Hello,

We clean waste-water lagoons for small towns and farms, and we rent out the machines. Today our crews work from a boat over deep sludge, and we want them off the water. We need an unmanned floating lagoon dredge that digs settled sludge and pumps it ashore while one person watches from the bank. We would take 12 a year, at about US$110,000 each.

Our lagoons are up to 90 m across and 3.4 m deep, and some edges have only 0.5 m of water. Many have a plastic liner, which nothing sharp may touch; up to 250 mm of sludge may stay on it. Each pass should clear at least 0.9 m. The pump must give 180 m³/h at 3.5 bar and pass 50 mm lumps. The head may come up with 100 kg of sludge clinging to it.

We stretch an 8 mm wire rope between posts on the banks for the dredge to travel along. Its tension can reach 8.9 kN. We need any travel speed from 1.2 to 4 m/min. Our discharge hose is 4 inch with cam-and-groove couplings. The panel on the bank holds starters and controls, and supplies 460 V, three phases, 60 Hz, for 39 kW of motors.

The dredge travels on a trailer, so it may be 7.5 m long and 2.59 m wide, the road limit. Our truck crane lifts 1.8 t at the reach we need. It works outdoors all season, in gritty, corrosive water, and our mechanics must be able to change worn parts on the bank.

You have a full fabrication and machine shop, and the usual suppliers of castings, forgings, mouldings, rubber, coatings and electrical gear, so the means are up to you.

Regards,
Fleet manager

## Design

## What the lagoon asks

Three things pull against each other. The head must reach 3.4 m down, the whole machine must stay under 1.8 t, and a hull short enough for the trailer must carry a heavy head ahead of its bow.

The load cases are:
- 8.9 kN in the traverse rope
- 100 kg of sludge on the raised head
- the lowered ladder resting on one wheel
- one tooth taking the auger's whole torque

## Where the weight goes

Two rows of floats, 4.72 m long, carry a ladder hinged near the stern. Pump and auger hang at its foot, and a hoist on the front arch lifts it.

The waterplane is about 2 × 0.63 × 4.72 = 5.9 m². Its pitching stiffness is 5.9 × 4.72²/12 × 9.81 = 108 kN m per radian, or 1.9 kN m per degree. That number settles the layout.

| Choice | Taken | Alternative | Why it loses |
|---|---|---|---|
| Pump drive | dry motor aft, long shaft | motor under water beside the pump | moving 237 kg forward by 4.9 m adds 11.4 kN m: 6° of trim, or 0.25 m at the bow, which is all the freeboard |
| Floats | polyethylene, 7 mm | steel sheet, 3 mm | 22 m² × 23.6 kg/m² = 520 kg, against about 190 kg |
| Grip on the rope | one driven sheave | drum | 90 m on a 200 mm core is 138 turns, 1.1 m wide in one layer, and a second drum must pay out |
| Auger drive | oil motor | geared electric motor under water | a jam stalls it; oil passes a relief valve, and a solenoid valve reverses the auger |
| Pump casing | welded wear plate | casting | a pattern has only 12 castings a year to pay for it |

## Floats, frame and arches

Ten float modules bolt under two welded frames of 100 × 40 × 6 channel. Only the two stern floats are raked; the bow stays full because it carries the head. Rubber bushes in the ears take the floats' growth in the sun.

The rope passes over guide sheaves on the port legs of two tube arches. The upper rope line acts 750 mm above the top of the leg's gusset, so one leg alone would see 8.9 × 0.75 = 6.7 kN m. In 76.1 × 8 tube that gives 253 MPa, in S355. A 5 mm wall would reach 358 MPa.

## A pump at the end of a 4 m shaft

The motor turns a 40 mm line shaft inside the dry upper tube. Held only at its ends, 3.9 m apart, the shaft would whirl at about 320 rpm. Three bearings between cut the spans to about 0.98 m. On stiff seats that gives about 5,000 rpm; theirs ride on O-rings, which lowers it, so the margin over the running speed of 1,750 rpm is to be tested.

The pump's own shaft runs in two taper roller bearings in oil, behind a carbide face seal. Two oilers on the ladder feed this oil room through a hose.

The open impeller is 310 mm across. The casing's channel opens from 55 to 139 mm around it, and the vanes are 64 mm high, so a 50 mm lump has room.

## Digging above a liner

Left- and right-hand flights carry sludge to the middle of a 1,040 mm head. Two 400 mm wheels hold the teeth 160 to 180 mm off the liner over the ladder's range. A round-bar cage covers the auger. At the steepest angle, 59.6°, the cage still clears the liner by 47 mm, because the axles stand 60 mm ahead of their posts.

At the auger's 720 N m peak one tooth pushes with 720/0.168 = 4.3 kN. Its 20 mm holder, turned 21° from square to the axis like all but the middle one, sees about 175 MPa at the root.

## What each drive needs and gives

| Axis | Needs | Gets |
|---|---|---|
| Ladder | about 23 kN m raised, sludge included (estimated masses) | raised, with the drum full, 570 N m / 0.065 m × 3.64 m = 32 kN m; at full depth 570 N m / 0.0586 m = 9.7 kN of rope pull, × 3.18 m = 31 kN m |
| Traverse | digging pull, to be tested | 800 N m / 0.1055 m = 7.6 kN; the rope is expected to slip at about 3.5 kN |
| Pump | 0.05 m³/s × 3.6 bar = 18 kW in the water, about 29 kW at the shaft | 30 kW |
| Auger | digging torque, to be tested | 622 N m at 120 bar, 60 rpm |
| Oil pump | 16 cm³ × 120 bar / 2π = 31 N m before losses | 40 N m |

The rope wraps the drive sheave by 230° and loads it with 16 kN. The gear unit is chosen for that: it bears 17 kN overhung. The guide sheaves' bearings stand 28 kN against at most 18 kN.

## Pieces and how they are made

At 12 machines a year, only the floats earn moulds.

| Pieces | Material | Process |
|---|---|---|
| Floats | HDPE | rotational moulding |
| Rails, rungs, cross beams, arch legs | S355 | sawn, drilled, welded |
| Arch crowns | S355 | tube bending |
| Brackets, hoist shelf, gussets | S355 | laser-cut, welded |
| Ladder tubes, bulkhead, flanges between ladder and pump | S235 | sawn or laser-cut; seats bored after welding |
| Pump casing, impeller disc and vanes | wear steel, 450 HB | laser-cut, some rolled, welded warm |
| Shroud | S355 | laser-cut, four folds |
| Auger hubs, hoist drum | S355 | turned |
| Sheaves | C45 | turned, zinc plated |
| Pivot pins, studs, axles, pump shaft | stainless 316 | turned |
| Oil tank, junction box | S235 | laser-cut, folded, welded |

Welding moves things, so the pump's pilot seats, the end plates and the auger hubs are bored in line afterwards. Motors, gear units, bearings, seals, valves, wheels and couplings are bought.

## Hoses and cables

The oil hoses cross near the pivot's axis, so the swinging ladder bends them little, and then run clamped between its tubes. Three shore cables pass a cleat, which takes their pull, before they reach the junction box on the rear arch. Eight sensors plug into one hub on the front cross beam.

## Assembly and service

1. Weld the hull frame, set it on the floats and bolt the ears.
2. Fit the oil unit and the winch.
3. Build the ladder with its line shaft, motor and guard; bolt on the pump.
4. Hang the ladder on two pins; fit hoist and rope.
5. Bolt on the shroud; add auger, cage and wheels.
6. Fit sheaves, sensors, box, cables and hoses; fill in the oil and test the stops.

On the bank, each tooth comes off with two screws. With the head off, twelve screws open the pump. Lifting holes in four gussets take the crane's slings.

## Against the brief

- **Length, 7.5 m:** met, 6.6 m from the cage to the stop button.
- **Width, 2.59 m:** met, 2.54 m; the winch motor overhangs the port floats.
- **Mass, 1.8 t:** to be weighed. It is about 1.6 t with ten floats; two more at 19 kg and 3.8 m of rail at 7.9 kg/m add about 70 kg, and oil and cables come on top.
- **Water 0.5 m deep:** met with a clean head, missed with a loaded one. 1.59 m³ over 5.9 m², plus what chines and rake take away, is about 0.30 m; with oil and cables aboard, about 0.36 m at the bow. With 100 kg on the raised head the bow draws about 0.47 m, and 0.51 m with the pipe full as well, so at such edges the head must be cleaned first. Nobody is aboard to do that, so before release each row must get a sixth float at the bow, which also eases the trim under a loaded head; mass, trim and the swinging head's clearance have to be worked out again.
- **Depth, 3.4 m:** met, the teeth reach 3.8 m.
- **Liner, and 250 mm left on it:** met, 180 mm at most under the teeth and 240 mm under the flights, on a flat bottom.
- **Cut, 0.9 m:** met, the flights sweep 1.00 m; the outermost teeth stand 0.82 m apart.
- **180 m³/h at 3.5 bar:** to be tested. The estimate is 3.6 bar at the pump, with 1 kW of motor to spare, so dense sludge must be pumped slower. The flow runs at 6.1 m/s in the 4 inch pipe and will wear it.
- **50 mm lumps:** met by the passages; to be tested with real sludge.
- **Speed, 1.2 to 4 m/min:** met, 0.9 to 4.6 m/min.
- **Rope of 8 mm at 8.9 kN:** met, by the figures above.
- **Hose and supply:** met, with a 4 inch cam-and-groove end and 38.8 kW of motors at 460 V.
- **100 kg on the head:** to be tested. The estimate leaves 105 mm of freeboard at the bow, 70 mm with the pipe full. About 200 kg would put the bow under, so a tilt sensor stops the hoist at 4°. The permitted load with a full pipe already trims the hull by about 3.8°, so the sensor may stop it too.
- **Outdoor season and service on the bank:** to be tested.
- **US$110,000:** not costed. The welded casing, the few moulds and the bought gear units serve it.

There are three more weak spots, of which I accept the first and the last. The oil tank has no cooler, only a switch that stops the unit at 70 °C. The ladder has limit switches but no hard stop: if the upper switch fails, the hoist can part its rope and drop the head on someone. Before release, a second upper switch must cut the hoist's power directly, and a steel link, pinned between front arch and ladder, must hold the raised ladder for service and on the road; its size has to be worked out. The model still has only ten floats, on the shorter rails, and lacks both the second upper switch and the link. The wheels are rated at 200 kg each, so the hoist rope must keep carrying part of the ladder.

design.py (build123d, millimetres) builds the pieces and their assembly, and ends with product, the parts list, where each made piece names the folder of its shop programs. Its other words: bodies: what moves as one, the first standing still; joins: how the copies of a body hold; joints: a tree, each at 0 in the pose drawn; couples: gears, screws, belts and cables; cables: drawn only; order: each copy with the way it comes from, and how far; show: about six seconds of the product at work; digs: goes into the ground; yearly: how many are made in a year; spec: the ratings, loads, sizes and flows of such a product; drives: what moves each axis; tools: tool points with their payload; balances: it walks, flies, swims or balances. Part 1 of 6:

FILE: design.py
"""Unmanned electric lagoon dredge: two rows of floats, a hinged ladder with pump and auger head, a hoist and a rope winch.

x runs to port, y aft from the bow end of the floats, z up from the keel.
On the ladder: x to port, v up from the pump shaft, u forward from the bulkhead.
"""

import functools
import math

from build123d import *


# ---------------------------------------------------------------- floats
MODULES, MODULE_PITCH, MODULE_GAP = 5, 944, 12  # the gap takes the moulding's scatter and its growth in the sun
HULL_L = MODULES * MODULE_PITCH
FLOAT_X, FLOAT_TOP, STRAKE_Z = 890, 578, 336
FLOAT_WALL = 7
FLOAT_BILGE = [(0, 18), (40, 0), (260, 0), (316, 90), (316, 300)]  # keel flute and chine, under water
FLOAT_STRAKE = [(334, STRAKE_Z), (316, 372)]
FLOAT_SHOULDER, FLOAT_DECK = (281, 482), [(205, FLOAT_TOP), (40, FLOAT_TOP), (0, FLOAT_TOP - 14)]
FLOAT_CHINE_R, FLOAT_END_R = 30, 16
RAKE_L, RAKE_Z = 840, 290  # only the two end floats, astern, are raked: the full bow carries the head
STEM_GROOVE_R, STEM_EDGE_R, STEM_INNER_R = 11, 9, 3.5
EAR_Y, EAR_W, EAR_IN, EAR_OUT, EAR_R, EAR_BLEND = 305, 70, 181, 232, 14, 8
EAR_OUTLINE = [(EAR_IN, 400), (270, 400), (292, 445), (EAR_OUT, 600), (EAR_OUT, 660), (EAR_IN, 660)]
FLUTE_R, FLUTE_L = 16, 150
FLUTES = [((317, 378), 0, (-EAR_Y, 0, EAR_Y)), ((300, 478), 42, (-190, 190))]  # over the strake and in the shoulder: foot, lean, places along the float
SLEEVE_D, SLEEVE_WALL = 16, 2.5  # keeps a bolt from crushing an ear or a beam
EAR_HOLE, EAR_LINER_T = 32, 3  # the ears are hollow: a polyethylene pipe, welded to both walls, keeps the float shut
EAR_BUSH_D = 28  # rubber, squeezed by a sixth: it takes the float's growth in the sun
EAR_WASHER = (11, 34, 3)  # ISO 7094
VENT_AT, VENT_HOLE = (85, -80), 32  # lets a float breathe, and be sounded and pumped out

# ---------------------------------------------------------------- deck frames and cross beams
FRAME_W, RAIL_H, RAIL_W, RAIL_T, END_T = 345, 100, 40, 6, 6
DECK, RAIL_Z = FLOAT_TOP + RAIL_H, FLOAT_TOP + RAIL_H / 2
FRAME_IN, FRAME_OUT = FLOAT_X - FRAME_W / 2, FLOAT_X + FRAME_W / 2
RAIL_L, RAIL_GAUGE = HULL_L - 2 * END_T, 23
RUNG_H, RUNG_L = 80, FRAME_W - 2 * RAIL_T
FOOT_RIB_Y, FOOT_RIB_T = 320, 10  # under the tail of each lifting gusset
BEAM_W, BEAM_H, BEAM_T, BEAM_YS = 80, 50, 4, (3480, 4250)
M5_HOLE, M6_HOLE, M8_HOLE, M10_HOLE, M12_HOLE, M16_HOLE = 5.5, 6.6, 9, 11, 13.5, 17.5
WELD_GAP = 0.2
LOOP_W, LOOP_T, LOOP_L, LOOP_YS = 30, 2, 25, (600, 1500, 2250, 3150, 3900)  # they hold the cables down
CLEAT_AT, CLEAT, CLEAT_PAD_T, CLEAT_PITCH, CLEAT_SCREWS = (-1030, 3776), (100, 150, 44), 12, 30, (60, 120)  # takes the pull of the shore cables

# ---------------------------------------------------------------- arches and rope guides
ARCH_D, ARCH_T, ARCH_R, ARCH_TOP, LEG_LEAN, CROWN_STRAIGHT = 76.1, 8, 330, 1475, 38, 155  # the wall is sized for 8.9 kN in the traverse rope
ARCH_YS = (50, HULL_L - 50)
FOOT_T, FOOT_OUTLINE = 8, [(0, 0), (150, 0), (150, 110), (85, 370), (0, 370)]
LEAN = math.radians(LEG_LEAN)
LEG_S = (ARCH_TOP - ARCH_R + ARCH_R * math.sin(LEAN) - DECK - FOOT_T) / math.cos(LEAN)  # along the leg, from its foot to the bend
LEG_X = ARCH_R * math.cos(LEAN) + LEG_S * math.sin(LEAN)
LEG_L = LEG_S - CROWN_STRAIGHT
GUSSET_T, GUSSET_L, GUSSET_H, LIFT_HOLE = 10, 300, 290, 70
FIN_T, FIN_NOSE, KEEPER_T, KEEPER_H, KEEPER_L = 20, 100, 12, 70, 55
KEEPER_GAP = 3  # from every keeper to its sheave's rim: less than half the rope
GUIDE_S = (215, 960)  # the two guide sheaves, along the port leg
SHEAVE_D, SHEAVE_W, GROOVE_DEPTH, GROOVE_R, GROOVE_FLANK = 178, 36, 13, 4.5, 30  # the wide flanks clear a rope that leads in 7 degrees askew
SHEAVE_BEARING, SHEAVE_LIP, SHEAVE_LIP_D = (35, 72, 27), 4, 64  # bearing 3207: 28 kN standing, against 18 kN from the rope
STUD_D, STUD_BASE, NUT_THREAD = 44, 24, 35
NUT_WASHER = (21, 44, 8)  # DIN 7349: it spans the thread's relief, so that the whole nut bears
STUD_SEAT = SHEAVE_BEARING[2] - 0.3
ROPE_OFF = STUD_BASE - SHEAVE_LIP + SHEAVE_W / 2  # from a stud's foot to the rope
ROPE_D = 8
POST_W, POST_T, POST_L, POST_FOOT, POST_LEAN = 40, 5, 325, (134, 1520), 18
SENSOR, SENSOR_AT, SENSOR_HOLES = (45, 40, 90), 275, 60
RINGS = {72: (75, 2.5), 80: (83.5, 2.5), 85: (88.5, 3)}  # DIN 472: bore, groove, thickness
RING_PLAY = 0.15
SHAFT_TIGHT, BORE_TIGHT = 0.012, 0.02  # seats of the bearing rings that turn: m5 and N7
PILOT_PLAY = 0.05

# ---------------------------------------------------------------- hoist
SHELF_X, SHELF_FRONT, SHELF_TOP, SHELF_T, SHELF_BACK_T = (-295, -45), -235, 1458, 20, 12
SHELF_REAR = ARCH_YS[0] - ARCH_D / 2 - SHELF_BACK_T
SHELF_BACK = [(-235, 1355), (-190, 1355), (-120, 1428), (-45, 1428), (-45, 1486), (-235, 1486)]
RIB_X, RIB_L, RIB_H, RIB_T = -210, 215, 75, 10
HOIST_X, HOIST_Y, HOIST_H, HOIST_FOOT_T = -50, -120, 140, 22
HOIST_BOLTS = [(a, b) for a in (-92, 92) for b in (-170, -30)]
SHAFT_D, KEY_W, KEY_H, KEY_IN, KEYWAY = 40, 12, 8, 5, 3.3  # DIN 6885, on hoist, oil motor and pump shaft
DRUM_AT, DRUM_D, DRUM_CORE, DRUM_W, DRUM_CHEEK = 15, 196, 100, 84, 8
HOIST_ROPE_D, ANCHOR_HOLE = 6.4, 8
COIL_R = DRUM_CORE / 2 + HOIST_ROPE_D * 1.35  # second layer
END_WASHER_D, END_WASHER_T, END_THREAD, END_DEPTH = 65, 8, 16, 36  # the gear motors' shafts end in a centre hole DIN 332 D M16

# ---------------------------------------------------------------- traverse winch
WINCH_X, WINCH_Y, WINCH_Z = 580, 2700, 1115
WINCH_L, WINCH_W, WINCH_H, WINCH_T, WINCH_BEND = 400, 248, 628, 6, 8
WINCH_TOP_W, WINCH_KNEE = 88, 390
WINCH_BASE_T, WINCH_BASE_L, WINCH_BOLT_Y = 8, 540, 240
WINCH_FLANGE_D, WINCH_PILOT, WINCH_PCD = 300, 230, 265
WINCH_SHAFT_D, WINCH_KEY_W, WINCH_KEY_OUT, WINCH_KEYWAY = 50, 14, 3.5, 3.8  # DIN 6885; this size of gear bears the rope's 16 kN overhung
DRIVE_SHEAVE_D, DRIVE_HUB_D, DRIVE_HUB_L = 229, 90, 72
IDLER_Y, IDLER_Z = 110, 912
KEEPER_PIN_D, KEEPER_PIN_L, KEEPER_PIN_ANGLES = 16, 58, (0, 90, 180)  # round the drive sheave, and one under each idler
IDLER_PAD = (360, 100, 15)  # takes the idler studs, behind the sheaves

# ---------------------------------------------------------------- ladder
BULKHEAD_Y, BULKHEAD_Z, LADDER_TILT = 3340, 1058, 5.6
LADDER_RANGE = [-5, 54]  # from level to 60 degrees down; the teeth reach 3.66 m under water at 51
BULKHEAD_T, SLING_HOLE, SLING_AT = 12, 22, (160, 150)
PIVOT_V, PIVOT_D, PIVOT_BORE, PIVOT_L = -400, 60, 36, 500
BULKHEAD_SIDE = [(195, PIVOT_V + PIVOT_D / 2), (250, -335), (250, -250), (192, 180)]
BUSH_D, BUSH_L, BUSH_FLANGE_D, BUSH_FLANGE_T, PIN_D = 40, 45, 55, 5, 30
BRACKET_T, BRACKET_R, BRACKET_X = 12, 50, PIVOT_L / 2 + BUSH_FLANGE_T + 0.5
PIN_HEAD_D, PIN_HEAD_T, PIN_PCD, PIN_L, GREASE_DEPTH = 74, 8, 54, 62, 40
TUBE_L, SHAFT_TUBE_D, SHAFT_TUBE_T = 3860, 88.9, 5.5  # 3 inch schedule 40
PIPE_D, PIPE_T, PIPE_V, PIPE_TAIL = 114.3, 6, -240, 20  # 4 inch schedule 40
PIPE_BORE = PIPE_D - 2 * PIPE_T
COLLAR_D = 116
TIE_US, TIE_L, TIE_T, TIE_H = (1200, 2450), 150, 10, -PIPE_V - (SHAFT_TUBE_D + PIPE_D) / 2
FLANGE_T, FLANGE_W, FLANGE_END, LUG_TOP, LUG_W, LUG_V, LUG_HOLE = 12, 184, 86, 165, 100, 133, 18
FLANGE_BOLTS = [(x, v + w) for x in (-62, 62) for v in (0, PIPE_V) for w in (-58, 58)]
GASKET_T, GASKET_GAP = 2, 1.6
ELBOW_R = 101.6  # ASME B16.9 short radius
OUTLET_U = -PIPE_TAIL - ELBOW_R
OUTLET_JOINT, OUTLET_END, OUTLET_GAP = 270, 800, 4
SOCKET_D, SOCKET_L, PIPE_THREAD, PIPE_PITCH = 126, 90, 113, 2.309  # ISO 7 R4
ADAPTER_L, COUPLER_AT, COUPLER_L, HOSE_D = 95, 40, 215, 116  # 4 inch cam and groove, EN 14420-7
CHEEK_X, CHEEK_T, BED_T, BED_U, BED_L = 175, 10, 15, -230, 470
MOTOR_U, MOTOR_H, MOTOR_D, MOTOR_L, MOTOR_SHAFT_D, MOTOR_SHAFT_L, MOTOR_FOOT_T = -247, 180, 340, 560, 48, 110, 25
MOTOR_BOLTS = [(x, MOTOR_U - 121 - u) for x in (-139.5, 139.5) for u in (0, 279)]  # IEC 180L feet
CHEEK_OUTLINE = [(-BULKHEAD_T, -320), (-BULKHEAD_T, -40), (-215, -40), (-215, -MOTOR_H - BED_T), (BED_U - BED_L, -MOTOR_H - BED_T), (BED_U - BED_L, -225), (-200, -320)]
GUARD_T, GUARD_U, GUARD_L, GUARD_LEG, GUARD_V, GUARD_SCREWS = 2, MOTOR_U - 60, 290, 110, -75, (-55, -180)
OILER_US, OILER_BOSS_D, OILER_BOSS_L = (290, 470), 20, 14
OIL_LINE_D, LINE_TIE_US, LINE_TIE_ANGLE = 10, (900, 1800, 2700, 3500), 20  # the oilers feed the pump's bearings and seal by a hose along the shaft tube
OILER_CUP, OILER_PORT = 72, (28, 0, 26)

# ---------------------------------------------------------------- limit switches and sensors
LIMIT_R, LIMIT_ANGLES, LIMIT_GAP, LIMIT_THREAD = 78, (258, 282), 2, 12  # under the port pivot, for the lower and the upper end of travel
LIMIT_VANE_X, LIMIT_VANE_R, LIMIT_VANE_T, SWITCH_PLATE = 238, 92, 6, (70, 45, 8)
TILT_SENSOR, TILT_SCREWS, TILT_ON_CHEEK = (60, 40, 24), 44, (-42, -160)
SENSOR_PLATE_X, SENSOR_PLATE, TILT_ON_PLATE, HUB_ON_PLATE = 470, (260, 70, 8), -100, 45  # on the front cross beam
SENSOR_HUB, SENSOR_HUB_SCREWS, SENSOR_LEAD_D = (150, 54, 24), 72, 6

# ---------------------------------------------------------------- line shaft and pump
TOP_BEARING_BOLTS, TOP_BEARING_T = 102, 16  # flange bearing 208
COLLAR_SCREW_Z, COLLAR_SCREW_ANGLES = 44, (-30, -150)  # its set screws
LINE_D, LINE_U, LINE_L, CROSS_PIN_D, CROSS_PIN_END = 39.96, -117, 4135, 12, 32  # ground from bar 40, so that its bearings slide down it
LINE_PINS = (LINE_U + CROSS_PIN_END, LINE_U + LINE_L - CROSS_PIN_END)
JAW_GAP, JAW_D, PUMP_JAW_D, JAW_HUB_D, JAW_HUB_L, HUB_SCREW_Z = 20, 105, 95, 70, 50, -34  # a jaw coupling at each end of the line shaft
LINE_BEARING, LINE_BEARING_US = (40, 62, 12), (950, 1930, 2910)  # bearings 61908, sealed and greased for life: the shaft tube is dry
CARRIER_D, CARRIER_L, CARRIER_LIP, CARRIER_LIP_D = 75, 28, 8, 57  # each rides in the raw pipe on two O-rings
O_RING, O_GROOVE_D, O_GROOVE_W, O_RING_ZS = (69, 5.3), 69.4, 7.2, (6.6, 21.4)  # the grooves are turned to suit the pipe's measured bore
PILOT_SEAT, PILOT_D, PILOT_L, PILOT_TIGHT = 80, 100, 52, 0.06  # a ring in the lug flange centres the pump and the line shaft's foot
FOOT_SEAL, FOOT_SEAL_Z, FOOT_BEARING, FOOT_BEARING_Z, FOOT_FLOAT = (40, 62, 7), 10, (40, 80, 18), 25, 1  # bearing 1208 floats as the shaft grows
PUMP_FLANGE_U = TUBE_L + FLANGE_T + GASKET_GAP
PUMP_PIPE_L, CASE_T = 490, 12
CASE_U = PUMP_FLANGE_U + FLANGE_T + PUMP_PIPE_L + CASE_T  # inner face of the back plate
PORT_THREAD, PORT_BOSS_D, PORT_BOSS_L = 16, 24, 14  # M16 x 1.5
OIL_ROOM_PORTS = [(90, 60), (90, 400), (270, 450)]  # filler, feed and drain of the 2 l of oil in the upper pump pipe: angle, place along it
SCROLL_RS, SCROLL_T, SCROLL_W = (210, 252), 8, 94
CUTWATER_T, CUTWATER_ANGLE = 12, 287  # just behind the outlet
COVER_D, COVER_FLANGE_D, COVER_LAP, COVER_PCD = 320, 400, 25, 364
COVER_ANGLES = [5, *range(30, 360, 30)]  # one screw stands out of step, so that the cover goes on one way only
COVER_U = CASE_U + SCROLL_W + GASKET_GAP
NECK_D, NECK_T, NECK_L, INLET_D, INLET_PCD, INLET_SCREWS = 140, 6, 134, 230, 194, 8
NECK_BORE = NECK_D - 2 * NECK_T
CARTRIDGE_D, CARTRIDGE_L, CARTRIDGE_NOSE, CARTRIDGE_BARREL = PILOT_D - PILOT_PLAY, 260, 12, 98
CARTRIDGE_OIL_HOLES = [(6, -47), (12, -150)]  # to the back of the seal, and between the bearings: diameter, place
SEAL_PLATE_D, SEAL_PLATE_T, CARTRIDGE_PCD = 170, 10, 142
PUMP_BEARING, PUMP_CUP_W, PUMP_SEATS = (45, 85, 20.75), 16, (-52, -244)  # taper roller bearings 30209, face to face in oil; the backs of their cups
SPACER_D, SPACER_BORE, SPACER_L, END_PLAY = 84.8, 76, 6, 0.05  # the spacer is faced at assembly to leave this play
PUMP_COLLAR_D, PUMP_SHOULDER, PUMP_NOSE, PUMP_THREAD = 54, 9, 52, 30  # M30 x 2
PUMP_TAIL = LINE_U + LINE_L + JAW_GAP - CASE_U
PUMP_KEY_L = 45
PUMP_KEY_Z = PUMP_TAIL + 4 + PUMP_KEY_L / 2
SEAL_L, SEAL_SEAT_D, SEAL_SEAT_L = 45, 58, 12  # EN 12756 seal 40, working length L1K
SEAL_ROOM_DS, SEAL_THROAT, BEARING_RELIEF = (68, 88), (46, -42), 76  # the seal's room flares, so that grit is thrown out
SEAL_COLLAR_D, SEAL_COLLAR_T, IMPELLER_SHIM = 56, 3, (30, 42, 1)
IMPELLER_D, IMPELLER_T, IMPELLER_Z = 310, 10, 20  # 3.6 bar at 180 m3/h and 1750 rpm, for 29 kW
IMPELLER_HUB_D, IMPELLER_HUB_L, IMPELLER_SEAT_D = 64, 42, 58
VANES, VANE_R, VANE_T, VANE_H, VANE_SPAN, VANE_OFF, VANE_START, VANE_TAB = 4, 157, 10, 64, 50, 98, 115, 24  # a tab in a slot places each; the outlet angle is 36 degrees
BACK_VANE_OUTLINE = [(40, 0), (100, 0), (100, IMPELLER_T), (135, IMPELLER_T), (135, 0), (150, 0), (150, -17), (90, -17), (90, -6), (40, -6)]  # they unload thrust and seal
BACK_VANE_ANGLE = 55

# ---------------------------------------------------------------- auger head: f runs forward from the auger's axis
SHROUD_L, SHROUD_T, SHROUD_BEND = 1040, 5, 6
SHROUD_BACK, SHROUD_TOP, SHROUD_BOTTOM, SHROUD_CORNER, SHROUD_LIP = -200, 210, -200, 75, 10
INLET_PAD, INLET_PAD_R = (400, 240, 10), 40  # welded all round to the shroud's back, it carries the head's loads from the folds to the inlet flange
INLET_FACE = SHROUD_BACK - INLET_PAD[2]
AUGER_U = COVER_U + CASE_T + NECK_L + FLANGE_T - INLET_FACE
SIDE_T = 12
SIDE_X = SHROUD_L / 2 + SIDE_T
FACING_W, FACING_R, FACING_DEPTH = 160, 10, 1  # motor and bearing sit on faces that are milled in line after welding
FACING_X = SIDE_X - FACING_DEPTH
SIDE_OUTLINE = [(80, -150), (80, 150), (45, 215), (-127, 215), (-205, 137), (-205, -127), (-127, -205), (45, -205)]
AUGER_TUBE_L, IDLE_COLLAR, DRIVE_COLLAR, HUB_L, HUB_PIN = 970, 30, 12, 85, 15
IDLE_END, DRIVE_END = AUGER_TUBE_L / 2 + IDLE_COLLAR, AUGER_TUBE_L / 2 + DRIVE_COLLAR
DRIVE_FLOAT = 3  # the idle bearing locates the auger; the drive hub slides on its key, this far off the motor shaft's shoulder
FLIGHT_D, FLIGHT_T, FLIGHT_PITCH, FLIGHT_SPAN, FLIGHTS = 220, 6, 205, 138, 5
FLIGHT_ANGLE = math.degrees(math.atan(FLIGHT_PITCH / (math.pi * (FLIGHT_D + PIPE_D) / 2)))
HOLDER_T, HOLDER_ROOT, HOLDER_TIP, HOLDER_R, HOLDER_SEAT_R = 20, 36, 48, 130, 105
TOOTH_HOLES = (77, 117)  # one tooth bears the whole torque: 175 MPa at its holder's root
TOOTH_T, TOOTH_OUTLINE, TOOTH_BEVEL = 8, [(63, -16), (112, -24), (168, -24), (168, 24), (112, 24), (63, 16)], 35
OIL_MOTOR_PILOT, OIL_MOTOR_PCD, OIL_MOTOR_FLANGE_T, OIL_MOTOR_D, OIL_MOTOR_L = 125, 160, 18, 130, 195  # ISO 3019-2 flange 125 B4
DRIVE_SEAL, SEAL_RING_D, SEAL_RING_T, SEAL_RING_NOSE, SEAL_RING_BORE = (50, 72, 8), 186, 12, (108, 18), 66  # a greased seal keeps grit from the motor's own
IDLE_PILOT, IDLE_PILOT_L, IDLE_FLANGE_D, IDLE_FLANGE_T, IDLE_PCD, IDLE_D, IDLE_L = 80, 10, 134, 10, 112, 90, 82
IDLE_BEARING, IDLE_BEARING_Z = (35, 72, 23), 36  # self-aligning bearing 2207
IDLE_SEAL, IDLE_SEAL_ZS, IDLE_THROAT, IDLE_NIPPLE_Z = (45, 62, 8), (-1, 7), 57, 24  # two lips face the sludge, and grease purges them; their backs
STUB_IN, STUB_RING = -95, (33, 1.5)
CAGE_BAR_W, CAGE_BAR_T, CAGE_BOLT_XS, CAGE_HOLE = 50, 6, (-340, 0, 340), 12
CAGE_D, HOOP_XS, HOOP_F, ROD_ANGLES = 16, (-510, -170, 170, 510), 68, (43, -55)
HOOP_R = (SHROUD_TOP - SHROUD_BOTTOM + CAGE_D) / 2 + CAGE_BAR_T
HOOP_V, HOOP_LEG = (SHROUD_TOP + SHROUD_BOTTOM) / 2, HOOP_F - SHROUD_LIP + CAGE_BAR_W - 5
ARM_W, ARM_T, ARM_L, ARM_F, ARM_VS, ARM_BOLT = 60, 4, 200, 15, (135, -112), 150
STUB_ARM_W, STUB_ARM_L = 50, 150
ARM_PIN_D, ARM_PIN_THREAD, ARM_HOLE = 12, 16, 12.5  # ISO 7379: the nut tightens on the shoulder, not on the tubes
WHEEL_POST_X, WHEEL_POST_V, WHEEL_POST_L, WHEEL_V = 765, -180, 346, -130
AXLE_D, AXLE_BASE = 40, 55
AXLE_LEAD, AXLE_PLATE_T, AXLE_PLATE_H, AXLE_PLATE_R = 60, 15, 90, 36
WHEEL_D, WHEEL_W, WHEEL_BEAD, WHEEL_RIM_W, WHEEL_HUB, WHEEL_BORE, WHEEL_SEAT = 400, 100, 202, 62, 90, 25, 52  # 4.00-8

# ---------------------------------------------------------------- oil power unit
TANK_X, TANK_Y, TANK_W, TANK_L, TANK_H, TANK_T, TANK_BEND = -250, sum(BEAM_YS) / 2, 620, 610, 270, 3, 4
LID_T, LID_RIM, LID_TAB_X, LID_TAB_W = 6, 10, 210, 80
POWER_AT, POWER_PCD, POWER_FLANGE_D, POWER_HOLE, POWER_RING_T, BELL_T, POWER_FLANGE_T = (-120, 135), 265, 300, 236, 15, 14, 14  # IEC 132 B5
POWER_MOTOR_D, POWER_MOTOR_L, POWER_SHAFT_D = 244, 385, 38
VALVE_AT, VALVE_BLOCK, VALVE_SCREWS = (215, -130), (110, 80, 50), 90  # CETOP 3
FILTER_AT, FILTER_D, FILTER_SCREWS = (5, -130), 62, 84
FILLER_AT, FILLER_THREAD = (-235, -215), 24
HATCH_AT, HATCH_HOLE, HATCH_D, HATCH_T, HATCH_PCD = (170, 120), 200, 256, 5, 230  # a hand reaches the pump's hose, the strainer and the floor
LEVEL_AT, LEVEL_THREAD = (275, -262), 20
DRAIN_AT, SIGHT_AT = (270, 260), (200, 200)  # in the floor, and in the rear wall at the oil's level
OIL_HOSE_D, POWER_CABLE_D, CABLE_D = 19, 22, 11

# ---------------------------------------------------------------- junction box: x along the leg, y out from it, z toward the bow
BOX_L, BOX_W, BOX_H, BOX_T, BOX_END_T, BOX_S, BOX_AFT = 325, 215, 145, 2, 3, 748, 110
SEAT_L, SEAT_Z, SEAT_T = 260, (20, 125), 8
BOX_BOLTS = [(x, z) for x in (-105, 105) for z in (34, 60)]
DOOR_RIM, DOOR_PLAY, DOOR_GAP, DOOR_SEAL_T, DOOR_SEAL_W = 16, 1.5, 4, 6, 10
DOOR_SPACER_D = 10  # the door screws tighten on spacers, which leave the foam squeezed by a third
LUG_SIDE, LUG_T = 22, 5
DOOR_SCREWS = [(a * (BOX_L / 2 - BOX_END_T - LUG_SIDE / 2), b * (BOX_W / 2 - BOX_T - LUG_SIDE / 2)) for a in (-1, 1) for b in (-1, 1)]
POWER_GLANDS, SMALL_GLANDS = [(y, 34) for y in (-75, -25, 25, 75)], [(-62, 80), (0, 80), (-62, 115), (0, 115), (62, 115)]
DIN_X, DIN_L, DIN_SCREWS, STANDOFF_H = -45, 196, 180, 14
BOARD_AT, BOARD, BOARD_T, BOARD_HOLES = (75, -40), (100, 80), 1.6, (90, 70)
CONTROL_PORT, COIL_PORT, STOP_PORT = (-BOARD[0] / 2, 15), (-BOARD[0] / 2, -15), (28, BOARD[1] / 2)  # mouths of the board's terminals
STOP_AT, STOP_HOLE = (100, 58), 22.3
BOX_EARTH, DOOR_EARTH, EARTH_LUG_L = (70, 88), (0, 0), 24
M3_STANDOFF, M4_STANDOFF, M5_STANDOFF, STANDOFF_THREAD = 4.2, 7.1, 7.1, 6.5  # blind, so that no screw hole lets rain in
M6_CLINCH, CLINCH_THREAD = 8.7, 7.8

# ---------------------------------------------------------------- standard screws: across flats, head height, nut height
HEX = {6: (10, 4, 5.2), 8: (13, 5.3, 6.8), 10: (16, 6.4, 8.4), 12: (18, 7.5, 10.8), 16: (24, 10, 14.8), 20: (30, 12.5, 18)}
PITCH = {3: 0.5, 4: 0.7, 5: 0.8, 6: 1, 8: 1.25, 10: 1.5, 12: 1.75, 16: 2, 20: 2.5, 30: 2}

UP = (Align.CENTER, Align.CENTER, Align.MIN)


def polar(radius, angle):
    return radius * math.cos(math.radians(angle)), radius * math.sin(math.radians(angle))


def bolt_circle(d, count, start=45, centre=(0, 0)):
    return [(centre[0] + x, centre[1] + y) for x, y in (polar(d / 2, start + 360 * k / count) for k in range(count))]


def grid(a, b):
    return [(i * a / 2, j * b / 2) for i in (-1, 1) for j in (-1, 1)]


def both_sides(half):
    """A whole outline from its +x half, which runs upward."""
    return [*half, *[(-x, y) for x, y in reversed(half)]]


def turned(*outline):
    """The half section of a round piece from (diameter, z) points, to revolve about Z."""
    return Plane.XZ * Face(Wire.make_polygon([(d / 2, z) for d, z in outline]))


def square_tube(w, h, wall):
    with BuildSketch(mode=Mode.PRIVATE) as section:
        RectangleRounded(w, h, 2 * wall)
        RectangleRounded(w - 2 * wall, h - 2 * wall, wall, mode=Mode.SUBTRACT)
    return section.sketch


def channel(back, flange, wall, radius=0):
    """A U with its back on the x axis; radius is that of the bends inside."""
    with BuildSketch(mode=Mode.PRIVATE) as section:
        Rectangle(back, flange, align=(Align.CENTER, Align.MIN))
        if radius:
            fillet(section.vertices().group_by(Axis.Y)[0], radius + wall)
        with Locations((0, wall)):
            Rectangle(back - 2 * wall, flange, align=(Align.CENTER, Align.MIN), mode=Mode.SUBTRACT)
        if radius:
            fillet([v for v in section.vertices() if abs(v.Y - wall) < 0.01], radius)
    return section.sketch


def hub_bore(d, width=KEY_W, depth=KEYWAY):
    """A bore with its keyway toward +x."""
    with BuildSketch(mode=Mode.PRIVATE) as section:
        Circle(d / 2)
        Rectangle(d / 2 + depth, width, align=(Align.MIN, Align.CENTER))
    return section.sketch


def rope_groove(d, middle):
    """The half section of a sheave's groove."""
    centre, (along, across_) = d / 2 - GROOVE_DEPTH + GROOVE_R, polar(1, GROOVE_FLANK)
    flank = [(centre - GROOVE_R * across_ + k * along, GROOVE_R * along + k * across_) for k in (0, GROOVE_DEPTH + 2)]
    with BuildSketch(Plane.XZ, mode=Mode.PRIVATE) as section:
        with Locations((centre, middle)):
            Circle(GROOVE_R)
        Polygon(*[(r, middle - z) for r, z in flank], *[(r, middle + z) for r, z in flank[::-1]], align=None)
    return section.sketch


def pipe(d, wall, length):
    with BuildPart() as tube:
        Cylinder(d / 2, length, align=UP)
        Cylinder(d / 2 - wall, length, align=UP, mode=Mode.SUBTRACT)
    return tube.part


def ring(bore, outside, thickness):
    return pipe(outside, (outside - bore) / 2, thickness)


# ================================================================ floats


FLOAT_HALF = (MODULE_PITCH - MODULE_GAP) / 2


@functools.cache
def float_body(end):
    """The solid shape of a float; an end float is raked toward -y."""
    with BuildPart() as body:
        with BuildSketch(Plane.XZ) as section:
            with BuildLine():
                Polyline(*FLOAT_BILGE, *FLOAT_STRAKE)
                ThreePointArc(FLOAT_STRAKE[-1], FLOAT_SHOULDER, FLOAT_DECK[0])
                Polyline(*FLOAT_DECK, FLOAT_BILGE[0])
            make_face()
            mirror(about=Plane.YZ)
            fillet(section.vertices(), FLOAT_CHINE_R)
        extrude(amount=FLOAT_HALF, both=True)
        if end:
            with BuildSketch(Plane.YZ):
                Polygon((-FLOAT_HALF, 0), (RAKE_L - FLOAT_HALF, 0), (-FLOAT_HALF, RAKE_Z), align=None)
            extrude(amount=FLOAT_X, both=True, mode=Mode.SUBTRACT)
        ends = [face for face in body.faces() if abs(face.normal_at().Y) > 0.1]
        fillet({edge for face in ends for edge in face.edges()}, FLOAT_END_R)
        for side in (1, -1):
            for y in (-EAR_Y, EAR_Y):
                with BuildPart(mode=Mode.PRIVATE) as ear:
                    with BuildSketch(Plane.XZ.offset(y)):
                        Polygon(*[(side * x, z) for x, z in EAR_OUTLINE][::side], align=None)
                    extrude(amount=EAR_W / 2, both=True)
                    fillet(ear.edges(), EAR_R)
                add(ear.part)
                fillet(body.edges(Select.NEW), EAR_BLEND)
    return body.part


@functools.cache
def float_solid(end, wall=0):
    """A float as its mould forms it or, with a wall, the room inside."""
    with BuildPart() as solid:
        add(float_body(end).solid().offset_3d(None, -wall, kind=Kind.ARC) if wall else float_body(end))
        with Locations((0, -FLOAT_HALF, FLOAT_TOP / 2)):
            Cylinder(STEM_GROOVE_R + wall, 2 * FLOAT_TOP, mode=Mode.SUBTRACT)
        fillet(solid.edges(Select.NEW), STEM_INNER_R if wall else STEM_EDGE_R)
        with BuildPart(mode=Mode.PRIVATE) as flute:
            with BuildSketch(Plane.XZ):
                Rectangle(FLUTE_R + wall, FLUTE_L, align=Align.MIN)
                Circle(FLUTE_R + wall)
                split(bisect_by=Plane.YZ)
            revolve(axis=Axis.Z)
        with Locations(*[Rot(0, 0, turn) * Pos(x, y, z) * Rot(0, -lean, 0) for turn in (0, 180) for (x, z), lean, ys in FLUTES for y in ys]):
            add(flute.part, mode=Mode.SUBTRACT)
    return solid.part


def hollow_float(end):
    with BuildPart() as module:
        add(float_solid(end))
        add(float_solid(end, FLOAT_WALL), mode=Mode.SUBTRACT)
        with BuildSketch(Plane.YZ):
            with Locations((-EAR_Y, RAIL_Z), (EAR_Y, RAIL_Z)):
                Circle(EAR_HOLE / 2)
        extrude(amount=FLOAT_X, both=True, mode=Mode.SUBTRACT)
        with Locations((*VENT_AT, FLOAT_TOP)):
            Cylinder(VENT_HOLE / 2, 3 * FLOAT_WALL, mode=Mode.SUBTRACT)
    return module.part


def make_middle_float():
    return hollow_float(False)


def make_end_float():
    return hollow_float(True)


def make_ear_liner():
    return pipe(EAR_HOLE, EAR_LINER_T, EAR_OUT - EAR_IN)


def make_ear_sleeve():
    return pipe(SLEEVE_D, SLEEVE_WALL, EAR_OUT - FRAME_W / 2)


# ================================================================ hull frame

EAR_YS = [(k + 0.5) * MODULE_PITCH + y for k in range(MODULES) for y in (-EAR_Y, EAR_Y)]
WINCH_BOLT_YS = (WINCH_Y - WINCH_BOLT_Y, WINCH_Y + WINCH_BOLT_Y)


def make_rail():
    with BuildPart() as rail:
        extrude(channel(RAIL_H, RAIL_W, RAIL_T), amount=RAIL_L)
        with Locations(*[Location((0, 0, y - END_T), (90, 0, 0)) for y in EAR_YS]):
            Cylinder(M10_HOLE / 2, 3 * RAIL_T, mode=Mode.SUBTRACT)
        with Locations(*[Location((0, RAIL_GAUGE, y - END_T), (0, 90, 0)) for y in WINCH_BOLT_YS]):  # in both flanges: one rail serves left and right
            Cylinder(M10_HOLE / 2, 2 * RAIL_H, mode=Mode.SUBTRACT)
    return rail.part


def make_rung():
    with BuildPart() as rung:
        extrude(channel(RUNG_H, RAIL_W, RAIL_T), amount=RUNG_L)
    return rung.part


def make_foot_rib():
    inside, between = RAIL_H / 2 - RAIL_T - WELD_GAP, FRAME_W / 2 - RAIL_W - WELD_GAP
    with BuildPart() as rib:
        with BuildSketch():  # it fills both rails and comes up flush with the deck between their flanges
            Polygon(*both_sides([(RUNG_L / 2, -inside), (RUNG_L / 2, inside), (between, inside), (between, RAIL_H / 2)]), align=None)
        extrude(amount=FOOT_RIB_T)
    return rib.part


def make_frame_end():
    with BuildPart() as end:
        Box(FRAME_W, RAIL_H, END_T, align=UP)
    return end.part


BEAM_HOLES = [FRAME_OUT + TANK_X + x for x in (-LID_TAB_X, LID_TAB_X)]


def make_cross_beam():
    with BuildPart() as beam:
        extrude(square_tube(BEAM_W, BEAM_H, BEAM_T), amount=2 * FRAME_OUT)
        with Locations(*[Location((0, 0, z), (90, 0, 0)) for z in BEAM_HOLES]):
            Cylinder((SLEEVE_D + WELD_GAP) / 2, 2 * BEAM_H, mode=Mode.SUBTRACT)
    return beam.part


def make_beam_sleeve():
    return pipe(SLEEVE_D, SLEEVE_WALL, BEAM_H)


def make_cable_loop():
    with BuildPart() as loop:
        extrude(square_tube(LOOP_W, LOOP_W, LOOP_T), amount=LOOP_L / 2, both=True)
    return loop.part


def tapped_plate(size, holes, thread):
    with BuildPart() as plate:
        with BuildSketch():
            RectangleRounded(*size[:2], 6)
            with Locations(*holes):
                Circle(thread / 2, mode=Mode.SUBTRACT)
        extrude(amount=size[2])
    return plate.part


def make_cleat_pad():
    return tapped_plate((*CLEAT[:2], CLEAT_PAD_T), grid(*CLEAT_SCREWS), 10)


TILT_HOLES, HUB_HOLES = ([(side * pitch / 2, 0) for side in (-1, 1)] for pitch in (TILT_SCREWS, SENSOR_HUB_SCREWS))


def make_sensor_plate():
    return tapped_plate(SENSOR_PLATE, [(TILT_ON_PLATE, x) for x, _ in TILT_HOLES] + [(HUB_ON_PLATE + x, 0) for x, _ in HUB_HOLES], 5)


def make_foot_plate():
    with BuildPart() as foot:
        with BuildSketch():
            Polygon(*FOOT_OUTLINE, align=None)
        extrude(amount=FOOT_T)
    return foot.part


def make_arch_leg():
    with BuildPart() as leg:
        with BuildSketch(Plane.XY.offset(-ARCH_D)):
            Circle(ARCH_D / 2)
            Circle(ARCH_D / 2 - ARCH_T, mode=Mode.SUBTRACT)
        extrude(amount=LEG_L + ARCH_D)
        split(bisect_by=Plane.XY.rotated((0, LEG_LEAN, 0)))
    return leg.part


def beside_leg(s, n):
    """A point in an arch's plane, from the centre of its bend: s along the port leg from its foot, n out from the leg's axis."""
    return (ARCH_R + n) * math.cos(LEAN) - (s - LEG_S) * math.sin(LEAN), (ARCH_R + n) * math.sin(LEAN) + (s - LEG_S) * math.cos(LEAN)


def make_arch_crown():
    (x0, y0), (x1, y1) = beside_leg(LEG_L, 0), beside_leg(LEG_S, 0)
    with BuildPart() as crown:
        with BuildLine() as path:
            Line((x0, y0), (x1, y1))
            ThreePointArc((x1, y1), (0, ARCH_R), (-x1, y1))
            Line((-x1, y1), (-x0, y0))
        with BuildSketch(Plane((x0, y0, 0), z_dir=(x1 - x0, y1 - y0, 0))):
            Circle(ARCH_D / 2)
            Circle(ARCH_D / 2 - ARCH_T, mode=Mode.SUBTRACT)
        sweep(path=path.line)
    return crown.part


def make_lifting_gusset():
    heel = GUSSET_T / 2 * math.tan(LEAN)  # the leaning plate stands on its lower edge
    with BuildPart() as gusset:
        with BuildSketch():
            Polygon((ARCH_D / 2, heel), (GUSSET_L, heel), (GUSSET_L, 60), (110, GUSSET_H), (ARCH_D / 2, GUSSET_H), align=None)
            with Locations((130, 115)):
                Circle(LIFT_HOLE / 2, mode=Mode.SUBTRACT)
        extrude(amount=GUSSET_T)
    return gusset.part


def make_guide_fin():
    nose = GUIDE_S[1] + SHEAVE_D / 2 + KEEPER_GAP  # the nose keeps the rope on the upper sheave
    with BuildPart() as fin:
        with BuildSketch():
            Polygon((0, 0), beside_leg(LEG_S + 60, ARCH_D / 2), beside_leg(nose, ARCH_D / 2), beside_leg(nose, FIN_NOSE), beside_leg(nose + 40, FIN_NOSE),
                    polar(ARCH_R + ARCH_D / 2 + 4, 92), align=None)
            Circle(ARCH_R + ARCH_D / 2, mode=Mode.SUBTRACT)
        extrude(amount=FIN_T)
    return fin.part


def make_rope_keeper():
    with BuildPart() as keeper:
        with BuildSketch() as outline:
            Polygon((0, 0), (KEEPER_H, 15), (KEEPER_H, KEEPER_L), (0, KEEPER_L), align=None)
            fillet(outline.vertices().group_by(Axis.X)[-1], 8)
        extrude(amount=KEEPER_T)
    return keeper.part


def threaded_end(size, shoulder, length):
    """Relief groove, thread and chamfer, from a shoulder out to the tip."""
    core, relief = size - 1.5 * PITCH[size], 2 * PITCH[size]
    return [(core, shoulder), (core, shoulder + relief), (size, shoulder + relief), (size, shoulder + length - 2), (size - 4, shoulder + length)]


def journal(base_d, base, d, seat):
    """A stub that is welded on by its base, with a bearing seat and an M20 end."""
    return [(base_d - 2, 0), (base_d, 1), (base_d, base - 1), (base_d - 2, base), (d, base), (d, base + seat - 0.8), (d - 1.6, base + seat), *threaded_end(20, base + seat, NUT_THREAD)]


STUD_OUTLINE = journal(STUD_D, STUD_BASE, SHEAVE_BEARING[0] - 0.01, STUD_SEAT)
AXLE_OUTLINE = journal(AXLE_D, AXLE_BASE, WHEEL_BORE - 0.04, WHEEL_HUB - 0.5)


def make_sheave_stud():
    with BuildPart() as stud:
        revolve(turned((0, 0), *STUD_OUTLINE, (0, STUD_OUTLINE[-1][1])), axis=Axis.Z)
    return stud.part


def ring_seat(bore, z):
    """The groove of a circlip in a bore, from z upward."""
    d, thickness = RINGS[bore]
    return turned((bore - 2, z), (d, z), (d, z + thickness + RING_PLAY), (bore - 2, z + thickness + RING_PLAY))


SHEAVE_SEAT = SHEAVE_BEARING[1] - BORE_TIGHT
SHEAVE_BORE = [(SHEAVE_LIP_D, 0), (SHEAVE_LIP_D, SHEAVE_LIP), (SHEAVE_SEAT, SHEAVE_LIP), (SHEAVE_SEAT, SHEAVE_W - 1), (SHEAVE_BEARING[1] + 2, SHEAVE_W)]


def make_guide_sheave():
    with BuildPart() as sheave:
        Cylinder(SHEAVE_D / 2, SHEAVE_W, align=UP)
        chamfer(sheave.edges().filter_by(GeomType.CIRCLE), 1)
        revolve(rope_groove(SHEAVE_D, SHEAVE_W / 2), axis=Axis.Z, mode=Mode.SUBTRACT)
        revolve(turned((0, 0), *SHEAVE_BORE, (0, SHEAVE_W)), axis=Axis.Z, mode=Mode.SUBTRACT)
        revolve(ring_seat(SHEAVE_BEARING[1], SHEAVE_LIP + SHEAVE_BEARING[2]), axis=Axis.Z, mode=Mode.SUBTRACT)
    return sheave.part


SENSOR_SCREW_ZS = (SENSOR_AT - SENSOR_HOLES / 2, SENSOR_AT + SENSOR_HOLES / 2)


def make_sensor_post():
    with BuildPart() as post:
        extrude(square_tube(POST_W, POST_W, POST_T), amount=POST_L)
        with Locations(*[Location((POST_W / 2, 0, z), (0, 90, 0)) for z in SENSOR_SCREW_ZS]):
            Cylinder(5 / 2, 3 * POST_T, mode=Mode.SUBTRACT)
    return post.part


# ================================================================ hoist and traverse winch


def make_shelf_back():
    with BuildPart() as back:
        with BuildSketch():
            Polygon(*[(x, z - SHELF_TOP) for x, z in SHELF_BACK], align=None)
        extrude(amount=SHELF_BACK_T)
    return back.part


def make_hoist_shelf():
    with BuildPart() as shelf:
        with BuildSketch() as outline:
            Polygon((SHELF_X[0], SHELF_FRONT), (SHELF_X[1], SHELF_FRONT), (SHELF_X[1], SHELF_REAR), (SHELF_BACK[0][0] - 15, SHELF_REAR), (SHELF_X[0], HOIST_Y), align=None)
            fillet(outline.vertices().group_by(Axis.Y)[0], 10)
            with Locations(*[(HOIST_X + b, HOIST_Y + a) for a, b in HOIST_BOLTS]):
                Circle(12 / 2, mode=Mode.SUBTRACT)
        extrude(amount=SHELF_T)
    return shelf.part


def make_shelf_rib():
    with BuildPart() as rib:
        with BuildSketch():
            Polygon((0, 0), (-RIB_L, 0), (-RIB_L, -12), (0, -RIB_H), align=None)
        extrude(amount=RIB_T)
    return rib.part


def keyed_hub(part, length, d=SHAFT_D, width=KEY_W, depth=KEYWAY):
    """Bores a hub, with lead-ins and its keyway."""
    with BuildPart() as hub:
        add(part)
        revolve(turned((0, 0), *lead_in_bore(d, length), (0, length)), axis=Axis.Z, mode=Mode.SUBTRACT)
        extrude(hub_bore(d, width, depth), amount=length, mode=Mode.SUBTRACT)
    return hub.part


def lead_in_bore(d, length):
    return [(d + 2, 0), (d, 1), (d, length - 1), (d + 2, length)]


ANCHOR_R, DRUM_SPIGOT = round(COIL_R + 1), DRUM_CORE - 10
DRUM_END = [(DRUM_SPIGOT - 2, 0), (DRUM_SPIGOT, 1), (DRUM_SPIGOT, DRUM_CHEEK), (DRUM_CORE, DRUM_CHEEK)]


def make_hoist_drum():
    with BuildPart() as drum:
        revolve(turned((0, 0), *DRUM_END, *[(d, DRUM_W - z) for d, z in DRUM_END[::-1]], (0, DRUM_W)), axis=Axis.Z)
    return keyed_hub(drum.part, DRUM_W)


def make_drum_cheek():
    with BuildPart() as cheek:
        with BuildSketch():
            Circle(DRUM_D / 2)
            Circle(DRUM_SPIGOT / 2 + WELD_GAP / 2, mode=Mode.SUBTRACT)
            with Locations((ANCHOR_R, 0)):  # the rope's end goes through the cheek
                Circle(ANCHOR_HOLE / 2, mode=Mode.SUBTRACT)
        extrude(amount=DRUM_CHEEK)
    return cheek.part


def make_end_washer():
    with BuildPart() as washer:
        Cylinder(END_WASHER_D / 2, END_WASHER_T, align=UP)
        Cylinder(M16_HOLE / 2, END_WASHER_T, align=UP, mode=Mode.SUBTRACT)
    return washer.part


WINCH_BOLT_XS = (FRAME_IN + RAIL_GAUGE, FRAME_OUT - RAIL_GAUGE)
WINCH_AXIS_H = WINCH_Z - DECK - WINCH_BASE_T


def make_winch_base():
    with BuildPart() as base:
        with BuildSketch():
            with Locations(((WINCH_X - 12 + FRAME_OUT) / 2, 0)):
                RectangleRounded(FRAME_OUT - WINCH_X + 12, WINCH_BASE_L, 15)
            with Locations(((WINCH_X + FRAME_OUT) / 2, 0)):
                RectangleRounded(FRAME_OUT - WINCH_X - 110, WINCH_L - 80, 40, mode=Mode.SUBTRACT)  # drains the housing
            with Locations(*[(x, y - WINCH_Y) for x in WINCH_BOLT_XS for y in WINCH_BOLT_YS]):
                Circle(M10_HOLE / 2, mode=Mode.SUBTRACT)
        extrude(amount=WINCH_BASE_T)
    return base.part


def make_winch_housing():
    with BuildPart() as housing:
        extrude(Plane.XZ * channel(WINCH_L, WINCH_W, WINCH_T, WINCH_BEND), amount=WINCH_H, dir=(0, 1, 0))
        with BuildSketch(Plane.YZ):
            Polygon((WINCH_H, WINCH_TOP_W), (WINCH_H, WINCH_W), (WINCH_KNEE, WINCH_W), align=None)
        extrude(amount=WINCH_L, both=True, mode=Mode.SUBTRACT)
        with BuildSketch():
            with Locations((0, WINCH_AXIS_H)):
                Circle(WINCH_PILOT / 2 + 0.2)
            with Locations(*bolt_circle(WINCH_PCD, 4, centre=(0, WINCH_AXIS_H))):
                Circle(M12_HOLE / 2)
        extrude(amount=WINCH_T, mode=Mode.SUBTRACT)
    return housing.part


def make_idler_pad():
    with BuildPart() as pad:
        with BuildSketch():
            RectangleRounded(*IDLER_PAD[:2], 15)
            with Locations((-IDLER_Y, 0), (IDLER_Y, 0)):
                Circle(STUD_D / 2 + WELD_GAP / 2, mode=Mode.SUBTRACT)
        extrude(amount=IDLER_PAD[2])
    return pad.part


DRIVE_SHEAVE_OUTLINE = [(DRIVE_SHEAVE_D - 2, 0), (DRIVE_SHEAVE_D, 1), (DRIVE_SHEAVE_D, SHEAVE_W - 1), (DRIVE_SHEAVE_D - 2, SHEAVE_W), (DRIVE_HUB_D + 24, SHEAVE_W),
                        (DRIVE_HUB_D, SHEAVE_W + 12), (DRIVE_HUB_D, DRIVE_HUB_L - 2), (DRIVE_HUB_D - 4, DRIVE_HUB_L)]


def make_drive_sheave():
    with BuildPart() as sheave:
        revolve(turned((0, 0), *DRIVE_SHEAVE_OUTLINE, (0, DRIVE_HUB_L)), axis=Axis.Z)
        revolve(rope_groove(DRIVE_SHEAVE_D, SHEAVE_W / 2), axis=Axis.Z, mode=Mode.SUBTRACT)
    return keyed_hub(sheave.part, DRIVE_HUB_L, WINCH_SHAFT_D, WINCH_KEY_W, WINCH_KEYWAY)


def make_keeper_pin():
    with BuildPart() as pin:
        Cylinder(KEEPER_PIN_D / 2, KEEPER_PIN_L, align=UP)
    return pin.part


# ================================================================ ladder

TILT = math.radians(LADDER_TILT)
PIVOT_Y = BULKHEAD_Y - PIVOT_V * math.sin(TILT) + BULKHEAD_T / 2 * math.cos(TILT)
PIVOT_Z = BULKHEAD_Z + PIVOT_V * math.cos(TILT) + BULKHEAD_T / 2 * math.sin(TILT)
PIN_SCREWS = bolt_circle(PIN_PCD, 2, 90)


def make_pivot_bracket():
    front, under = BEAM_YS[0] - BEAM_W / 2 - PIVOT_Y, DECK - PIVOT_Z  # it wraps the beam's front and underside
    with BuildPart() as bracket:
        with BuildSketch() as outline:
            Polygon((-BRACKET_R, -BRACKET_R), (45, -BRACKET_R), (front + BEAM_W - 5, -10), (front + BEAM_W - 5, under), (front, under), (front, under + BEAM_H - 5), (-BRACKET_R, BRACKET_R), align=None)
            fillet(outline.vertices().group_by(Axis.X)[0], 40)
            Circle(PIN_D / 2, mode=Mode.SUBTRACT)
            with Locations(*PIN_SCREWS):
                Circle(8 / 2, mode=Mode.SUBTRACT)
        extrude(amount=BRACKET_T)
    return bracket.part


LIMIT_HOLES = [polar(LIMIT_R, angle) for angle in LIMIT_ANGLES]


def make_switch_plate():
    with BuildPart() as plate:
        with BuildSketch() as outline:
            with Locations((0, -BRACKET_R)):
                Rectangle(*SWITCH_PLATE[:2], align=(Align.CENTER, Align.MAX))
            fillet(outline.vertices().group_by(Axis.Y)[0], 10)
            with Locations(*LIMIT_HOLES):
                Circle(LIMIT_THREAD / 2, mode=Mode.SUBTRACT)
        extrude(amount=SWITCH_PLATE[2])
    return plate.part


def make_limit_vane():
    """Each switch sees it until the ladder is at that end of its range, so that a broken lead stops the hoist too."""
    first, last = LIMIT_ANGLES[0] - LADDER_RANGE[1], LIMIT_ANGLES[1] - LADDER_RANGE[0]
    with BuildPart() as vane:
        with BuildSketch():
            Circle(LIMIT_VANE_R)
            Circle(PIVOT_D / 2, mode=Mode.SUBTRACT)
            Polygon((0, 0), polar(2 * LIMIT_VANE_R, first), polar(2 * LIMIT_VANE_R, last), align=None, mode=Mode.INTERSECT)
        extrude(amount=LIMIT_VANE_T)
    return vane.part


PIVOT_SEAT = [(BUSH_D + 2, 0), (BUSH_D, 1), (BUSH_D, BUSH_L + 2), (PIVOT_BORE, BUSH_L + 2)]


def make_pivot_tube():
    with BuildPart() as tube:
        revolve(turned(*PIVOT_SEAT, *[(d, PIVOT_L - z) for d, z in PIVOT_SEAT[::-1]], (PIVOT_D, PIVOT_L), (PIVOT_D, 0)), axis=Axis.Z)
    return tube.part


BUSH_TIGHT = 0.08
BUSH_OUTLINE = [(BUSH_D - 1.5, -BUSH_L), (BUSH_D + BUSH_TIGHT, 2 - BUSH_L), (BUSH_D + BUSH_TIGHT, 0), (BUSH_FLANGE_D, 0), (BUSH_FLANGE_D, BUSH_FLANGE_T)]
BUSH_BORE = PIN_D + 0.2  # wide enough for the bow that welding gives the pivot tube


def make_pivot_bush():
    with BuildPart() as bush:
        revolve(turned(*BUSH_OUTLINE, (BUSH_BORE + 2, BUSH_FLANGE_T), (BUSH_BORE, BUSH_FLANGE_T - 1), (BUSH_BORE, -BUSH_L)), axis=Axis.Z)
    return bush.part


PIN_OUTLINE = [(PIN_D - 3, -PIN_L), (PIN_D - 0.08, 3 - PIN_L), (PIN_D - 0.08, 0), (PIN_HEAD_D, 0), (PIN_HEAD_D, PIN_HEAD_T - 1), (PIN_HEAD_D - 2, PIN_HEAD_T)]
NIPPLE_DEPTH = 10

def make_pivot_pin():
    with BuildPart() as pin:
        revolve(turned((0, -PIN_L), *PIN_OUTLINE, (0, PIN_HEAD_T)), axis=Axis.Z)
        with Locations(*[(x, y, PIN_HEAD_T) for x, y in PIN_SCREWS]):
            Hole(M8_HOLE / 2, PIN_HEAD_T)
        with Locations((0, 0, PIN_HEAD_T)):  # grease way
            Hole(6 / 2, NIPPLE_DEPTH)
            Hole(5 / 2, PIN_HEAD_T + GREASE_DEPTH + 4)
        with Locations(Location((0, 0, -GREASE_DEPTH), (0, 90, 0))):
            Cylinder(4 / 2, 2 * PIN_D, mode=Mode.SUBTRACT)
    return pin.part


def make_bulkhead():
    with BuildPart() as bulkhead:
        with BuildSketch() as outline:
            Polygon(*both_sides(BULKHEAD_SIDE), align=None)
            fillet(outline.vertices().group_by(Axis.Y)[-1], 15)
            Circle(SHAFT_D / 2 + 8, mode=Mode.SUBTRACT)
            with Locations((0, PIPE_V)):
                Circle(PIPE_D / 2 + WELD_GAP, mode=Mode.SUBTRACT)
            with Locations(*grid(TOP_BEARING_BOLTS, TOP_BEARING_BOLTS)):
                Circle(12 / 2, mode=Mode.SUBTRACT)
            with Locations(*both_sides([SLING_AT])):
                Circle(SLING_HOLE / 2, mode=Mode.SUBTRACT)
        extrude(amount=BULKHEAD_T)
    return bulkhead.part


def make_shaft_tube():
    return pipe(SHAFT_TUBE_D, SHAFT_TUBE_T, TUBE_L)


def make_tube_collar():
    return pipe(COLLAR_D, (COLLAR_D - SHAFT_TUBE_D) / 2 - WELD_GAP, BULKHEAD_T)


def make_discharge_tube():
    return pipe(PIPE_D, PIPE_T, TUBE_L + PIPE_TAIL)


def make_tube_tie():
    with BuildPart() as tie:
        Box(TIE_L, TIE_H, TIE_T, align=UP)
        Cylinder(8 / 2, TIE_T, align=UP, mode=Mode.SUBTRACT)  # for the hose clamp
    return tie.part


def ladder_flange(thickness, shaft_hole, lug=False):
    with BuildPart() as flange:
        with BuildSketch() as outline:
            foot = [(FLANGE_W / 2, PIPE_V - FLANGE_END)]
            Polygon(*both_sides(foot + ([(FLANGE_W / 2, 58), (LUG_W / 2, LUG_TOP)] if lug else [(FLANGE_W / 2, FLANGE_END)])), align=None)
            fillet(outline.vertices(), 20)
            Circle(shaft_hole / 2, mode=Mode.SUBTRACT)
            with Locations((0, PIPE_V)):
                Circle(PIPE_BORE / 2, mode=Mode.SUBTRACT)
            with Locations(*FLANGE_BOLTS):
                Circle(M10_HOLE / 2, mode=Mode.SUBTRACT)
            if lug:
                with Locations((0, LUG_V)):
                    Circle(LUG_HOLE / 2, mode=Mode.SUBTRACT)
        extrude(amount=thickness)
    return flange.part


def make_lug_flange():
    return ladder_flange(FLANGE_T, PILOT_SEAT, lug=True)


def make_pump_flange():
    return ladder_flange(FLANGE_T, PILOT_D)


def make_flange_gasket():
    return ladder_flange(GASKET_T, PIPE_BORE)


def make_motor_cheek():
    with BuildPart() as cheek:
        with BuildSketch():
            Polygon(*CHEEK_OUTLINE, align=None)
            with Locations((OUTLET_U, PIPE_V)):
                Circle(PIPE_D / 2 + WELD_GAP, mode=Mode.SUBTRACT)
            with Locations(*[(u, GUARD_V) for u in GUARD_SCREWS]):
                Circle(8 / 2, mode=Mode.SUBTRACT)
            with Locations(*[(TILT_ON_CHEEK[0], TILT_ON_CHEEK[1] + v) for v, _ in TILT_HOLES]):  # in both cheeks: one serves left and right
                Circle(5 / 2, mode=Mode.SUBTRACT)
        extrude(amount=CHEEK_T)
    return cheek.part
